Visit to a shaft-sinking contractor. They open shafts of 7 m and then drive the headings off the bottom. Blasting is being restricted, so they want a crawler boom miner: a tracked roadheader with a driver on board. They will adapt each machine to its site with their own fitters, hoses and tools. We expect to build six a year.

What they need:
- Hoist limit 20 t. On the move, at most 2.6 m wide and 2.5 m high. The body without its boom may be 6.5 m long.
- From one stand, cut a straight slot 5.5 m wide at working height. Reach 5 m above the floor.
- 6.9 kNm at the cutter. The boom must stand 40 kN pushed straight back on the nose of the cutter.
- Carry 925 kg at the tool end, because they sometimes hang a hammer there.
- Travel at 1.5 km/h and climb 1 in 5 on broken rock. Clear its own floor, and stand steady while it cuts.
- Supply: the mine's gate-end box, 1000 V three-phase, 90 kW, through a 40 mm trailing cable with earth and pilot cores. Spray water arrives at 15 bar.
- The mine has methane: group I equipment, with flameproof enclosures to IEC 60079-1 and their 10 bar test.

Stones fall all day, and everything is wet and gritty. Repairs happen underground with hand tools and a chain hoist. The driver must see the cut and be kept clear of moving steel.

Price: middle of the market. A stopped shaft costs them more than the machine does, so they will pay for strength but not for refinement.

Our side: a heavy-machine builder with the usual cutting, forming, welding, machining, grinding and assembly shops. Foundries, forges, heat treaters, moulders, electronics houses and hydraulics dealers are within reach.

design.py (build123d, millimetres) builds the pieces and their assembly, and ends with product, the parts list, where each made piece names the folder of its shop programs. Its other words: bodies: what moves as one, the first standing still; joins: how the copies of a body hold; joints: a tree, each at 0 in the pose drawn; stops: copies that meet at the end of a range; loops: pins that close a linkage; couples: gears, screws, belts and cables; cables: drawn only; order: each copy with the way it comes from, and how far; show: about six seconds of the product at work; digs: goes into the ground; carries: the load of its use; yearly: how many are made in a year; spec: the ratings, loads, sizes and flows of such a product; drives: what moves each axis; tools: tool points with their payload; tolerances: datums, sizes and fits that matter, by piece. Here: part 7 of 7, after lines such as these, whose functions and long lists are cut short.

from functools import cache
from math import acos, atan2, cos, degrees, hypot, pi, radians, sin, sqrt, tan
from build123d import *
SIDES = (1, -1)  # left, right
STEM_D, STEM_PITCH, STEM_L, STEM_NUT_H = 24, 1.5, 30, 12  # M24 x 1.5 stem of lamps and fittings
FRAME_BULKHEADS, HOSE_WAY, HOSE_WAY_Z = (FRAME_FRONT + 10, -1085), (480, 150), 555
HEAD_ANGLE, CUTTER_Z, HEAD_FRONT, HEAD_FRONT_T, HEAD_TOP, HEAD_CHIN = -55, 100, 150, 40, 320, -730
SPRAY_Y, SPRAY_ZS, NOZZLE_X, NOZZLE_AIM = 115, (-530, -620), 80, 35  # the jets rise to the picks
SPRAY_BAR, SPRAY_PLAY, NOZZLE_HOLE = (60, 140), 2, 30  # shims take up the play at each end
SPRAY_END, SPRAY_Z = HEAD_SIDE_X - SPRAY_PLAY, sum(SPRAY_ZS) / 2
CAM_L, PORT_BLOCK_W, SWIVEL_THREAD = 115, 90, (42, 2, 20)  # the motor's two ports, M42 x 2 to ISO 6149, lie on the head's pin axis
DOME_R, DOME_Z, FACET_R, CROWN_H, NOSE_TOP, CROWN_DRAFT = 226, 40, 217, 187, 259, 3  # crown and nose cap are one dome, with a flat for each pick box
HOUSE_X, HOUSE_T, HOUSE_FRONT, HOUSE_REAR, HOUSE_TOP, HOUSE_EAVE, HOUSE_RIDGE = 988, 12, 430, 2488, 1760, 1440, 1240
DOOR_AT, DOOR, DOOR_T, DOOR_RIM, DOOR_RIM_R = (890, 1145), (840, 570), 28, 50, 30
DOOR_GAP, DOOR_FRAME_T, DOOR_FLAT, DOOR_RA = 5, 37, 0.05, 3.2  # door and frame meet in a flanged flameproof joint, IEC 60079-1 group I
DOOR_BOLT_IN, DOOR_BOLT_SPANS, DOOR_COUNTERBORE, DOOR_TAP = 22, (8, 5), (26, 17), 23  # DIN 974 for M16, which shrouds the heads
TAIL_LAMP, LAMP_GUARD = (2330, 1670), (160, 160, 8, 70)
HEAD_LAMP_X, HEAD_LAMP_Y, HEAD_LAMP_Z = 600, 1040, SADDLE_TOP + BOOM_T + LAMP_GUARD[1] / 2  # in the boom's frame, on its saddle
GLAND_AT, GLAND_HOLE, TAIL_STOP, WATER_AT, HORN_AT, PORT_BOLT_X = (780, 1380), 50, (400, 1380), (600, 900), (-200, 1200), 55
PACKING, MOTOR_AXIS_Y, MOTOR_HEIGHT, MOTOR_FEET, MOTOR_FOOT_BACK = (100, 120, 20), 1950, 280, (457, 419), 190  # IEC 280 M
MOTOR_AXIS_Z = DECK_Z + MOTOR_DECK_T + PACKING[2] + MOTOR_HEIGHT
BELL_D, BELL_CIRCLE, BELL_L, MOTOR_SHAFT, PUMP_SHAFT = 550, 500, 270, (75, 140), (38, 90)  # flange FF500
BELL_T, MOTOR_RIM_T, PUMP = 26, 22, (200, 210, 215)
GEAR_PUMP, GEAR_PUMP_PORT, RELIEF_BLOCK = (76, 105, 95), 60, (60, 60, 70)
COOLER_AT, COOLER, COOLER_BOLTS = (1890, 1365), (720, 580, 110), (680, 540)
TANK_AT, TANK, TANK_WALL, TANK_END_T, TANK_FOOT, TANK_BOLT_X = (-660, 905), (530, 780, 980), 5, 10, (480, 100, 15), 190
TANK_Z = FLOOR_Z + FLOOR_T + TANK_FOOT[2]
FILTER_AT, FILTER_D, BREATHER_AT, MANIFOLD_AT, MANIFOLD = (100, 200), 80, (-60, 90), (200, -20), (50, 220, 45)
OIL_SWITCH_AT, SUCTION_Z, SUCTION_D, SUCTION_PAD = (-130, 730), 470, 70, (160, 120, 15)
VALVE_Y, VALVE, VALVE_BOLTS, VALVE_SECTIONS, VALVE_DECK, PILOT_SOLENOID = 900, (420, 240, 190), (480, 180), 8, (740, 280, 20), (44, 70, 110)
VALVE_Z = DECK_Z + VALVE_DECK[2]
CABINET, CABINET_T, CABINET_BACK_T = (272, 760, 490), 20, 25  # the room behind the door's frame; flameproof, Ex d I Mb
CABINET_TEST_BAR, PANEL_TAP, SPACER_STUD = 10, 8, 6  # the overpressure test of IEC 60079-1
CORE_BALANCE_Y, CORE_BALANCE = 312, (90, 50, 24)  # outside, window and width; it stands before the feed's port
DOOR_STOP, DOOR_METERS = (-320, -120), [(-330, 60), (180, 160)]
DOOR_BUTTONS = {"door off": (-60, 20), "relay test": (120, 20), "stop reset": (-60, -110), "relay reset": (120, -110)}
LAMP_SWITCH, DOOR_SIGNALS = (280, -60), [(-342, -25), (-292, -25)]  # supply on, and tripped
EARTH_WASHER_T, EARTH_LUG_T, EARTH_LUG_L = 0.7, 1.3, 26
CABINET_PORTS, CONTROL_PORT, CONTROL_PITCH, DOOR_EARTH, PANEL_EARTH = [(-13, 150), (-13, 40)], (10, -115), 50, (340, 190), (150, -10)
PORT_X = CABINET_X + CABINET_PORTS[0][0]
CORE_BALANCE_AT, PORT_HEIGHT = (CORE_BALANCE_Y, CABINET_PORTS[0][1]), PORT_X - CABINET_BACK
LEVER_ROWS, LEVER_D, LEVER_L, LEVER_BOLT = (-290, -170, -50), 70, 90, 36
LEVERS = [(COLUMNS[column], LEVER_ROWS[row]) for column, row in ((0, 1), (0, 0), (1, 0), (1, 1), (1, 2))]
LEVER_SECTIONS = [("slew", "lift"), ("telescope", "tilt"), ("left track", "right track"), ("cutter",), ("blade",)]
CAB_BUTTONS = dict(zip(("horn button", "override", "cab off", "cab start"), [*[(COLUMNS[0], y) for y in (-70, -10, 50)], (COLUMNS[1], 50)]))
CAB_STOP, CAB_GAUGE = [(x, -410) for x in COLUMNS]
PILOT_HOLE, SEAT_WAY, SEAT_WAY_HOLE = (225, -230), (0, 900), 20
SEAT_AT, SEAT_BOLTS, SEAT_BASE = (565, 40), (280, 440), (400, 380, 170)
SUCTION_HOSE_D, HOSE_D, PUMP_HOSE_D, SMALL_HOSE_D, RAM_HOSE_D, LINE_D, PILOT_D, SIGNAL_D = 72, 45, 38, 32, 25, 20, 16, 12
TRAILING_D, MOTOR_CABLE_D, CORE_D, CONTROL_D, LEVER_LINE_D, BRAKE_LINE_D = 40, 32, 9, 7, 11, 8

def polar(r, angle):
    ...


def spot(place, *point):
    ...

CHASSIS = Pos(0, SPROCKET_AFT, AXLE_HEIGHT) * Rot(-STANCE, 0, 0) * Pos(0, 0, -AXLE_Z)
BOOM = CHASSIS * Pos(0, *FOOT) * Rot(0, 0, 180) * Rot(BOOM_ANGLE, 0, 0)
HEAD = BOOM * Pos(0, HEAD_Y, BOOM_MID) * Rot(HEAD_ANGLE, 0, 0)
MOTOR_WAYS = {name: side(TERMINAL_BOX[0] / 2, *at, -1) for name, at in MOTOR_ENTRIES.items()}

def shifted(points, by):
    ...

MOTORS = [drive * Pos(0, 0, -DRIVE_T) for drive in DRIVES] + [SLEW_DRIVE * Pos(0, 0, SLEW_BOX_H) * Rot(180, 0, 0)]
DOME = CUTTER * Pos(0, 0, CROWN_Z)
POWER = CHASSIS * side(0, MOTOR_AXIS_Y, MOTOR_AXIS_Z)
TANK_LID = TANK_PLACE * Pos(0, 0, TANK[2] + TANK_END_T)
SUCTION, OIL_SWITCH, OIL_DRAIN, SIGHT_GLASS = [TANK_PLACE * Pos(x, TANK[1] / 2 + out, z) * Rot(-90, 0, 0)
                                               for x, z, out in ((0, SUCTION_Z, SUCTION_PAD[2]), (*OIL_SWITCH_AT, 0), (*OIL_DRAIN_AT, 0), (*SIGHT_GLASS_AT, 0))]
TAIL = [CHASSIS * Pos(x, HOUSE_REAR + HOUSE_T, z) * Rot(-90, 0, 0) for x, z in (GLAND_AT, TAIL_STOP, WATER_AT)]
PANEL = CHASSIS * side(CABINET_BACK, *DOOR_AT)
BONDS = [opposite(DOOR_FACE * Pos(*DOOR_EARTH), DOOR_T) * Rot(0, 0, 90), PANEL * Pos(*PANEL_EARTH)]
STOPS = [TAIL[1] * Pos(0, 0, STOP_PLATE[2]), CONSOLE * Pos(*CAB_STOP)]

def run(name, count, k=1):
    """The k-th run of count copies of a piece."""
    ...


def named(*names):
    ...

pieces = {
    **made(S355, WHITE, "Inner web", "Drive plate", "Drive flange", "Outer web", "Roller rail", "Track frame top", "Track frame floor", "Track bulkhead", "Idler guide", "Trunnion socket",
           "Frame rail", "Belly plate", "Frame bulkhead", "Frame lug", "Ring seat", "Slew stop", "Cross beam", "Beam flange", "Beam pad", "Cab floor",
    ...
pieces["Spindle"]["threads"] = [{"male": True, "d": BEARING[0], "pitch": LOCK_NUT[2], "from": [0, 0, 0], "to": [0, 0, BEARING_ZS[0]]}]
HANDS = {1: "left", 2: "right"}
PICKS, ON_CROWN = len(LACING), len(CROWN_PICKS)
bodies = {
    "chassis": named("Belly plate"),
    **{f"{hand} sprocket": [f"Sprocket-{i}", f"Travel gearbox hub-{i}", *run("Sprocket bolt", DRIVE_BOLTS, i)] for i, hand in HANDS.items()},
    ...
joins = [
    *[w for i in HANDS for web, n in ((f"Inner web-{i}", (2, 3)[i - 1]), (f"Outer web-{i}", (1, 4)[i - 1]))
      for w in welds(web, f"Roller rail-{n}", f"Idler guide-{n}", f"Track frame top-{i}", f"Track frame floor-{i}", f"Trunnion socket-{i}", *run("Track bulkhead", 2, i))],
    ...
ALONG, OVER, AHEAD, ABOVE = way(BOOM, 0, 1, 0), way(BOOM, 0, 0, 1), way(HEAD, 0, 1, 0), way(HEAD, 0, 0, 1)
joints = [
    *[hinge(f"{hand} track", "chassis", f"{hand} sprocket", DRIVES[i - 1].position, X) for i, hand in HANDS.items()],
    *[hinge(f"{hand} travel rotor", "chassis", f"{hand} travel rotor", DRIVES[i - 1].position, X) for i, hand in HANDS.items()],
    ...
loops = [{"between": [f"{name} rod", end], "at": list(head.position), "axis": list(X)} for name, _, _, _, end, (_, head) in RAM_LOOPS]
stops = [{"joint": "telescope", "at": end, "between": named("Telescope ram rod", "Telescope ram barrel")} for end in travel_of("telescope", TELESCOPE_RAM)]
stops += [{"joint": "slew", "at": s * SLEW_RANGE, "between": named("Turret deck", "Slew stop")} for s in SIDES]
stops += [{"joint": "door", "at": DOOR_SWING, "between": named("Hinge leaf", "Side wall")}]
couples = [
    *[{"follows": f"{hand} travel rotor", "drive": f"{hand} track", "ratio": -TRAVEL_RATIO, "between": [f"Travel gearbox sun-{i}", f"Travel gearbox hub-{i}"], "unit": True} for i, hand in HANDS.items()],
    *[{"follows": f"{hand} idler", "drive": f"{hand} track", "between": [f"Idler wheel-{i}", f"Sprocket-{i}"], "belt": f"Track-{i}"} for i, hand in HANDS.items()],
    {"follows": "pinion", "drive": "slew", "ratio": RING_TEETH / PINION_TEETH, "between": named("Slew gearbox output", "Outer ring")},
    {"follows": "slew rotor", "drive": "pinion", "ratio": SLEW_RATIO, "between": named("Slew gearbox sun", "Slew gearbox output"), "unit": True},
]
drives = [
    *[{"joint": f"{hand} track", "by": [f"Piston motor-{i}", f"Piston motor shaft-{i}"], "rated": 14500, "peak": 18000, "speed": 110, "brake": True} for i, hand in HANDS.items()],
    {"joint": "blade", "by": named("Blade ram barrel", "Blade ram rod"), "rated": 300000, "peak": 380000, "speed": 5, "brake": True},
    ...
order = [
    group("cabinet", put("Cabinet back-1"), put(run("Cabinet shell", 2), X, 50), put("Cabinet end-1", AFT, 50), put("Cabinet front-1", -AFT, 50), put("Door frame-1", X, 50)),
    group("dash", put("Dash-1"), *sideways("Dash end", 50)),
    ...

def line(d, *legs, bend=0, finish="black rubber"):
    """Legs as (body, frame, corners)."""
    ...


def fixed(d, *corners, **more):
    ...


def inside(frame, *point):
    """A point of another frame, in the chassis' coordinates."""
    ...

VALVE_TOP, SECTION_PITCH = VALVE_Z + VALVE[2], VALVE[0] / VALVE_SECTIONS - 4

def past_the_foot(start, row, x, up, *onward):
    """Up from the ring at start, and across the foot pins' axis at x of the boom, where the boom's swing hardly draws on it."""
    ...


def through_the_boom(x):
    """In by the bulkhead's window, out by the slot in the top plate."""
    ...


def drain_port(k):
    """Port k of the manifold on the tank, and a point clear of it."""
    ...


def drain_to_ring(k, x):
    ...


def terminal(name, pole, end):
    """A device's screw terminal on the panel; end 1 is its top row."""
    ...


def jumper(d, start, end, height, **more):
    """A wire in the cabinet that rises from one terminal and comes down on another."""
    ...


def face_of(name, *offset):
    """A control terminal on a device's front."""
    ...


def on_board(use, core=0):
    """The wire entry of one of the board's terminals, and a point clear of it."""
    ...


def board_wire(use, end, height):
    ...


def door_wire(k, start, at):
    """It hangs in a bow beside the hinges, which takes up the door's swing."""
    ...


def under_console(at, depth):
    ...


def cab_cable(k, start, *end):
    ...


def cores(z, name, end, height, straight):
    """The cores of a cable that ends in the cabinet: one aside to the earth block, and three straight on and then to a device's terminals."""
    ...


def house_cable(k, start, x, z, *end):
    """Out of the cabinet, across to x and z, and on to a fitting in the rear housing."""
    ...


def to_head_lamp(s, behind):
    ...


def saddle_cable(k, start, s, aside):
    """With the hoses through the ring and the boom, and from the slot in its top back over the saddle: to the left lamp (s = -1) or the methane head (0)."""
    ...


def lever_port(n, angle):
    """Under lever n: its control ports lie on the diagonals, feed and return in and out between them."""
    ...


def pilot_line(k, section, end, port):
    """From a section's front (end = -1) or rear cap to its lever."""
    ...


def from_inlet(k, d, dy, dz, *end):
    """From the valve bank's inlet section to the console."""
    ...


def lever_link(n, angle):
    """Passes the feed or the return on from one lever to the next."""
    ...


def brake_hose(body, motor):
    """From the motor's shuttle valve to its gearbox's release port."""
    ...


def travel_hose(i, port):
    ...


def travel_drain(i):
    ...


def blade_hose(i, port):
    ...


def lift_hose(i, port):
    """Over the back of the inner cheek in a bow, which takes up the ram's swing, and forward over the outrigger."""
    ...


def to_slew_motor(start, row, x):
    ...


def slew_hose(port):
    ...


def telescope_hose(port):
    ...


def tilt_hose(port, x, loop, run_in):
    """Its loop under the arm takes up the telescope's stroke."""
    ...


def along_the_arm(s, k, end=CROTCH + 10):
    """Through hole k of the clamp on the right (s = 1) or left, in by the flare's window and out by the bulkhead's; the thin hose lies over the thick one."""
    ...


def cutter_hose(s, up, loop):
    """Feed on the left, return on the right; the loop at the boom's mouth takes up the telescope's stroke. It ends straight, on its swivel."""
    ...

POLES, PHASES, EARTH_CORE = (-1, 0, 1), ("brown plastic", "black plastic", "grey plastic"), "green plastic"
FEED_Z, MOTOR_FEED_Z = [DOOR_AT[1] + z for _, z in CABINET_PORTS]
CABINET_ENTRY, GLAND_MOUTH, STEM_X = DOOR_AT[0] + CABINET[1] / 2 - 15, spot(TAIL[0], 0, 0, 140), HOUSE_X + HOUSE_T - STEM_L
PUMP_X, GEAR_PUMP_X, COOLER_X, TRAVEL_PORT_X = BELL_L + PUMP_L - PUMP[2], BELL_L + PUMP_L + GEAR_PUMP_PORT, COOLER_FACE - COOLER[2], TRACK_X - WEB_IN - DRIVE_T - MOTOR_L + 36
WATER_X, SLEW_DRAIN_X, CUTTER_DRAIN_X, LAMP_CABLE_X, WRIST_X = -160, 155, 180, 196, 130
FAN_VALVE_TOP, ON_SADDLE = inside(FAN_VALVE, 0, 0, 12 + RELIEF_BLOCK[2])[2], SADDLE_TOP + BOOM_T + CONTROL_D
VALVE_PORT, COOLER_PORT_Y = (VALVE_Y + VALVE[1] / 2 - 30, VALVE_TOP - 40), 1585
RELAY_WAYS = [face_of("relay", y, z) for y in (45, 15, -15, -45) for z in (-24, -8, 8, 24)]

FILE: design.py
EARTH_WAY, LUG_END = terminal("earth", -1, -1), [(EARTH_LUG_L + out, 0, EARTH_WASHER_T + 4.5) for out in (30, 0)]
LEVER_PORTS = [(section, end, lever_port(n, 90 * axis + 135 + 90 * end)) for n, sections in enumerate(LEVER_SECTIONS) for axis, section in enumerate(sections) for end in (-1, 1)]
SOLENOID_END = [(x, VALVE_Y, VALVE_Z + PILOT_SOLENOID[2]) for x in (-330, -VALVE[0] / 2 - PILOT_SOLENOID[1])]

power_cables = [
    line(TRAILING_D, ("chassis", Pos(GLAND_MOUTH.X, GLAND_MOUTH.Y, TRAILING_D / 2), (950, 3000, 0), (800, 2500, 0)),
         ("chassis", CHASSIS, inside(TAIL[0], 0, 0, 150), (GLAND_AT[0], 2400, GLAND_AT[1]), (700, 2180, 1490), (700, 1660, 1490), (PORT_X, 1410, FEED_Z), (PORT_X, CABINET_ENTRY, FEED_Z))),
    *cores(FEED_Z, "breaker", 1, 215, 85),
    *[jumper(CORE_D, terminal(a, pole, end), terminal(b, pole, end), height + 12 * pole, finish=finish)
      for a, b, end, height in (("breaker", "contactor", -1, 175), ("contactor", "relay", 1, 165)) for pole, finish in zip(POLES, PHASES)],
    *cores(MOTOR_FEED_Z, "relay", -1, 170, 25),
    fixed(MOTOR_CABLE_D, (PORT_X, CABINET_ENTRY, MOTOR_FEED_Z), (PORT_X, 1495, MOTOR_FEED_Z), *[inside(POWER * MOTOR_WAYS["Motor gland"], 0, 0, out) for out in (325, -CABINET_T - 4)]),
    *[jumper(CONTROL_D, terminal("breaker", pole, -1), terminal("supply", pole, 1), 130) for pole in SIDES],
    line(CONTROL_D, ("chassis", PANEL, *[(CABINET_ENTRY - DOOR_AT[0] - y, CORE_BALANCE_AT[1], PORT_HEIGHT + up) for y, up in ((0, 14), (26, 14), (26, 70))],
                     (*RELAY_WAYS[3][:2], PORT_HEIGHT + 70), RELAY_WAYS[3])),  # pilot core
    jumper(CONTROL_D, RELAY_WAYS[12], face_of("breaker", 35, 0), 215),  # auxiliary contact
    jumper(CONTROL_D, face_of("breaker", 35, 30), terminal("diode", 1, 1), 200),
    jumper(CONTROL_D, terminal("diode", 1, -1), terminal("earth", 0, -1), 70),
    line(CONTROL_D, ("chassis", PANEL, terminal("earth", 1, -1), (*terminal("earth", 1, -1)[:2], 190), (355, -190, 200), (355, -190, 270), (345, -140, 270)), ("door", BONDS[0], *LUG_END), finish=EARTH_CORE),
    line(CONTROL_D, ("chassis", PANEL, EARTH_WAY, (*EARTH_WAY[:2], 100), (PANEL_EARTH[0] + LUG_END[0][0], PANEL_EARTH[1], 100),
                     *[(PANEL_EARTH[0] + y, PANEL_EARTH[1], height) for y, _, height in LUG_END]), finish=EARTH_CORE),
]
control_cables = [  # two cores each, and four to a stop button
    *[board_wire(use, end, 140 + 8 * k) for k, (use, end) in enumerate({
        "supply": terminal("supply", 0, -1), "safety supply": terminal("safety", -1, 1), "safety run": terminal("safety", 0, 1), "safety pilot": terminal("safety", 1, 1),
        "tilt switch": terminal("tilt", 0, 1), "relay supply": RELAY_WAYS[14], "relay contact": terminal("methane", 1, -1), "contactor": face_of("contactor", 30, -20)}.items())],
    jumper(CONTROL_D, face_of("safety", 0, 20), face_of("contactor", -30, -20), 200),  # mirror contact
    jumper(CONTROL_D, RELAY_WAYS[13], face_of("breaker", 35, -30), 190),  # shunt trip
    jumper(CONTROL_D, terminal("supply", 1, -1), terminal("methane", -1, -1), 150),
    jumper(CONTROL_D, terminal("methane", 1, 1), RELAY_WAYS[15], 205),  # run loop
    jumper(CONTROL_D, terminal("methane", -1, 1), face_of("breaker", 20, -30), 150),  # shunt trip
    jumper(CONTROL_D, RELAY_WAYS[0], (CORE_BALANCE_Y, *shifted([polar(CORE_BALANCE[0] / 2, 135)], (CORE_BALANCE_AT[1], PORT_HEIGHT))[0]), 185),  # leakage
    *[door_wire(k, start, at) for k, (start, at) in enumerate([
        ([terminal("safety", -1, -1)], DOOR_STOP), ([face_of("safety", 0, -20)], DOOR_BUTTONS["stop reset"]), (on_board("door off"), DOOR_BUTTONS["door off"]), (on_board("lamp switch"), LAMP_SWITCH),
        *[([way_in], at) for way_in, at in zip(RELAY_WAYS[4:], [*DOOR_METERS, DOOR_BUTTONS["relay test"], DOOR_BUTTONS["relay reset"], *DOOR_SIGNALS])]])],
    *[cab_cable(k, on_board(use), *under_console(at, STEM_L)) for k, (use, at) in enumerate(CAB_BUTTONS.items())],
    cab_cable(4, [terminal("safety", 0, -1)], *under_console(CAB_STOP, STEM_L)),
    cab_cable(5, on_board("seat"), (PILOT_HOLE[0], *SEAT_WAY), (SEAT_AT[0] - SEAT_BASE[0] / 2, *SEAT_WAY)),
    cab_cable(6, on_board("pilot valve", 1), *under_console(LEVERS[3], LEVER_L)),  # the cutter lever's detent
    house_cable(7, on_board("tail lamps"), 620, 1650, (620, *TAIL_LAMP), (STEM_X, *TAIL_LAMP)),
    house_cable(8, on_board("tail lamps", 1), 600, 1630, (600, *TAIL_LAMP), (-STEM_X, *TAIL_LAMP)),
    saddle_cable(9, on_board("head lamp"), -1, 0),
    saddle_cable(15, [face_of("methane", 0, 0)], 0, 10),  # intrinsically safe, screened
    line(CONTROL_D, ("boom", BOOM, *to_head_lamp(-1, 40)[::-1], *[(s * (HEAD_LAMP_X - 60), HEAD_LAMP_Y - STEM_L - 40, ON_SADDLE) for s in (-1, 1)], *to_head_lamp(1, 40))),
    house_cable(10, on_board("horn"), 570, 1320, (-230, 800, 1320), (HORN_AT[0], 560, HORN_AT[1]), (HORN_AT[0], HOUSE_FRONT + STEM_L, HORN_AT[1])),
    house_cable(11, [terminal("safety", 1, -1)], 560, 1550, (TAIL_STOP[0], 2350, TAIL_STOP[1]), inside(STOPS[0], 0, 0, -STEM_L)),
    house_cable(12, on_board("oil switch"), 540, 1520, inside(OIL_SWITCH, 0, 0, 110), inside(OIL_SWITCH, 0, 0, 55)),
    house_cable(13, on_board("pilot valve"), 520, 1100, (-330, 1150, 1100), *SOLENOID_END),
    house_cable(14, [RELAY_WAYS[1]], 500, 1440, *[inside(POWER * MOTOR_WAYS["Control gland"], 0, 0, out) for out in (260, -CABINET_T - 4)]),  # thermistors
]
supply_hoses = [
    fixed(SUCTION_HOSE_D, inside(SUCTION, 0, 0, 70), (TANK_AT[0], 1615, TANK_Z + SUCTION_Z), (PUMP_X + 100, 1615, MOTOR_AXIS_Z), inside(POWER, -PUMP[0] / 2, 0, PUMP_X + 100)),
    fixed(SMALL_HOSE_D, inside(SUCTION, 42, 0, 45), (-400, 1355, TANK_Z + SUCTION_Z), (-200, 1500, 850), (GEAR_PUMP_X, 1500, 850), (GEAR_PUMP_X, MOTOR_AXIS_Y, 850), inside(POWER, 0, -52, GEAR_PUMP_X)),
    fixed(SIGNAL_D, (VALVE[0] / 2, VALVE_Y + 40, VALVE_TOP - 60), (300, VALVE_Y + 40, VALVE_TOP - 60), (300, 1300, 1330), (BELL_L + 200, MOTOR_AXIS_Y, 1330), inside(POWER, 0, 150, BELL_L + 200)),
    fixed(LINE_D, *drain_port(4), (PUMP_X + 200, 1560, 1470), (PUMP_X + 200, MOTOR_AXIS_Y, 1470), inside(POWER, 0, PUMP[1] / 2, PUMP_X + 200)),
    fixed(LINE_D, *drain_port(5), (GEAR_PUMP_X - 20, 1600, 1400), *[(GEAR_PUMP_X, y, FAN_VALVE_TOP - 18) for y in (1780, MOTOR_AXIS_Y - RELIEF_BLOCK[0] / 2)]),
    fixed(PUMP_HOSE_D, inside(POWER, 0, PUMP[1] / 2, PUMP_X + 25), (PUMP_X + 25, MOTOR_AXIS_Y, 1500), (170, 1200, 1500), (170, 1200, VALVE_PORT[1]), (170, *VALVE_PORT)),
    *[fixed(LINE_D, *[(GEAR_PUMP_X, MOTOR_AXIS_Y + 15 * s, z) for z in (FAN_VALVE_TOP, COOLER_AT[1] + 15 * s)], (COOLER_X - 110, COOLER_AT[0] + 35 + 15 * s, COOLER_AT[1] + 15 * s)) for s in SIDES],
    fixed(HOSE_D, (-170, *VALVE_PORT), (-170, 1220, VALVE_PORT[1]), (400, 1400, 980), (680, COOLER_PORT_Y, 1110), (COOLER_X, COOLER_PORT_Y, 1110)),
    fixed(HOSE_D, (COOLER_X, COOLER_PORT_Y, 1600), (450, COOLER_PORT_Y, 1600), (-250, TANK_AT[1] + FILTER_AT[1], 1460), inside(TANK_LID, FILTER_AT[0] + FILTER_D / 2, FILTER_AT[1], 50)),
    *[pilot_line(k, *port) for k, port in enumerate(LEVER_PORTS)],
    *[from_inlet(16 + k, LEVER_LINE_D, -40, 60 + 50 * k, *under_console(lever_port(0, 180 * k), LEVER_L)) for k in (0, 1)],
    *[lever_link(n, angle) for n in range(len(LEVERS) - 1) for angle in (0, 180)],
    from_inlet(18, CONTROL_D, 0, 60, *under_console(CAB_GAUGE, STEM_L)),
]
work_hoses = [
    *[hose(i, port) for hose in (travel_hose, blade_hose, lift_hose) for i in HANDS for port in SIDES],
    *[hose(port) for hose in (slew_hose, telescope_hose) for port in SIDES],
    tilt_hose(1, 255, [(280, 2320, 250), (320, 2430, -200), (335, 2500, -640), (270, 2660, -300)], [(190, 2930, -50), (130, 3030, -130)]),
    tilt_hose(-1, 283, [(310, 2250, 200), (340, 2290, -420), (320, 2500, -390), (260, 2650, -260)], [(200, 2790, -90), (140, 2950, -130)]),
    *[travel_drain(i) for i in HANDS],
    *[brake_hose(body, motor) for body, motor in zip(("chassis", "chassis", "turret"), MOTORS)],
    line(PILOT_D, drain_to_ring(0, SLEW_DRAIN_X), to_slew_motor(SLEW_DRAIN_X, 0, 0)),
    cutter_hose(-1, 0, [(-305, 2230, 400), (-315, 2020, -130), (-265, 2450, -20)]),
    cutter_hose(1, 45, [(300, 2250, 740), (225, 2480, 220)]),
    line(LINE_D, drain_to_ring(1, CUTTER_DRAIN_X), *past_the_foot(CUTTER_DRAIN_X, 0, -160, 0, *through_the_boom(-275), (-268, 2150, 420), (-275, 2060, -10), (-235, 2450, 30)),
         along_the_arm(-1, 1), ("head", HEAD, *[(-WRIST_X, HEAD_FRONT - CAM_L - out, 55) for out in (50, 0)])),
    line(LINE_D, ("chassis", CHASSIS, inside(TAIL[2], 0, 0, -STEM_L), (WATER_AT[0], 1400, WATER_AT[1] - 50), (-230, 1100, 680), (-230, 200, 680), (WATER_X, -650, HOSE_WAY_Z),
                  (WATER_X, FRAME_BULKHEADS[1], HOSE_WAY_Z)),
         *past_the_foot(WATER_X, 0, 220, 0, *through_the_boom(350), (350, 2230, 690), (250, 2450, 160)), along_the_arm(1, 1),
         ("head", HEAD, *[(WRIST_X, y, z) for y, z in ((-80, -25), (20, -30), (-40, -340), (-40, SPRAY_Z), (SPRAY_Y - SPRAY_BAR[0] / 2, SPRAY_Z))])),
]

# Supply rails
#   1000 V three-phase, 65 A: trailing cable with earth and pilot core > tail gland > core balance > breaker > contactor > protection relay > pump motor, 90 kW
#   24 V, 10 A, 6.4 A drawn: breaker > control supply > methane monitor, and interlock board J1, fused at 8 A > protection relay (J2) and safety relay (J3)
#   Intrinsically safe, 12 V, 0.1 A: methane monitor > methane head on the boom's saddle, by a cable and a gland of its own
#   Earth: the earth cores of both cables, the door's bond and the frame's bond meet at the earth block
#   Pilot loop, fed by the mine's gate-end box: pilot core > the protection relay's trip contact > the breaker's auxiliary contact > pilot diode > earth block > earth core.
#     A broken earth or pilot core, or a short between them, makes the box switch the cable off. Earth leakage anywhere behind the core balance opens that contact and trips the breaker
#     With the breaker off, and only so does its handle free the door, the trailing cable is dead too
#   Oil, 150 l/min, 280 bar at full flow: tank > suction valve > piston pump > valve bank > cooler > return filter > tank
#   Pilot oil, 30 bar: valve bank > shut-off solenoid > the five levers in a chain > valve bank's return
#   Fan oil, 33 l/min, relieved at 160 bar: suction valve > gear pump > relief valve > the cooler's fan > relief valve > drain manifold > tank
#   Water, 15 bar: tail valve > spray bar
# The three stop buttons lie in both channels of the safety relay, which resets only by the door's button and with the contactor open.
# Its first contact leads the run loop, which drops relay K1, and with it the contactor: J4 safety relay, J5 methane monitor and protection relay, J6 door off, J12 cab off, J17 oil switch.
# The methane monitor's contact there is shut only while its head is sound and reads under 1 %; at 1.25 % its second contact trips the breaker.
# Start (J11, in the cab) sounds the horn (J18, 0.8 A) through K2; after 5 s of that, K1 closes the contactor (J7, 0.5 A) and holds itself. J13 is the horn's own button.
# Its second contact leads the levers' loop, live only with the contactor, without which they are dead: J9 safety relay, J15 seat, J10 tilt switch, J16 solenoid 0.8 A.
# The cutter lever's detent (0.25 A) hangs on J16 too: it holds the cutter running with no hand on it, and lets the lever spring back at every stop.
# So a cut that begins to lift a track stops itself; the override (J14) bridges the tilt switch while it is held, to back the boom off.
# J8 lamp switch, J19 boom lamps and J20 tail lamps, 3.3 A in all. The two meters, the two signal lamps and the test and reset buttons hang on the protection relay.
# Each hydraulic motor and ram has two hoses from its section of the valve bank, and each section two pilot lines from its lever.
# A signal line tells the pump the highest load. The cases of the pump and the four motors drain to the manifold.
# The gearboxes' spring brakes lift by a hose from their motors' shuttle valves. The hoses' end fittings are left off
cables = [*power_cables, *control_cables, *supply_hoses, *work_hoses]

product = {
    "name": "Crawler boom miner",
    "yearly": 6,
    "pieces": pieces,
    "bodies": bodies,
    "joins": joins,
    "joints": joints,
    "loops": loops,
    "stops": stops,
    "couples": couples,
    "drives": drives,
    "tools": [{"on": "Nose cap-1", "at": list(spot(DOME, 0, 0, NOSE_TOP)), "payload_kg": 925}],  # a heavier tool, such as a hammer
    "cables": cables,
    "order": order,
    "digs": ["Cutting edge-1", *run("Pick", PICKS)],
    "carries": [{"on": named("Seat"), "newtons": 1200}],
    "show": [
        {"move": {"lift": -45, "tilt": 50, "telescope": -600, "cutter": 360, "blade": 16, "left track": 180, "right track": 180}, "seconds": 1.6},
        {"move": {"telescope": 100, "cutter": 900, "blade": 0}, "seconds": 1},
        {"move": {"slew": 30, "cutter": 1400}, "seconds": 1},
        {"move": {"slew": -30, "lift": -25, "cutter": 2100}, "seconds": 1.4},
        {"move": {"slew": 0, "lift": 0, "tilt": 0, "telescope": 0, "cutter": 2880}, "seconds": 1.4},
    ],
    "spec": {
        "grams": 18_000_000,
        "volts": 1000,
        "watts": 90_000,
        "loads": [{"on": "Nose cap-1", "newtons": 40_000, "way": list(-AHEAD)}, {"joint": "cutter", "newton_metres": 6900}, {"in": "Cabinet back-1", "bar": CABINET_TEST_BAR}],
    },
    "tolerances": {name: {"features": [{"at": [DOOR[0] / 2 - DOOR_BOLT_IN, 0, z], "place": DOOR_FLAT, "ra": DOOR_RA}]} for name, z in (("Cabinet door", 0), ("Door frame", DOOR_FRAME_T))},
}
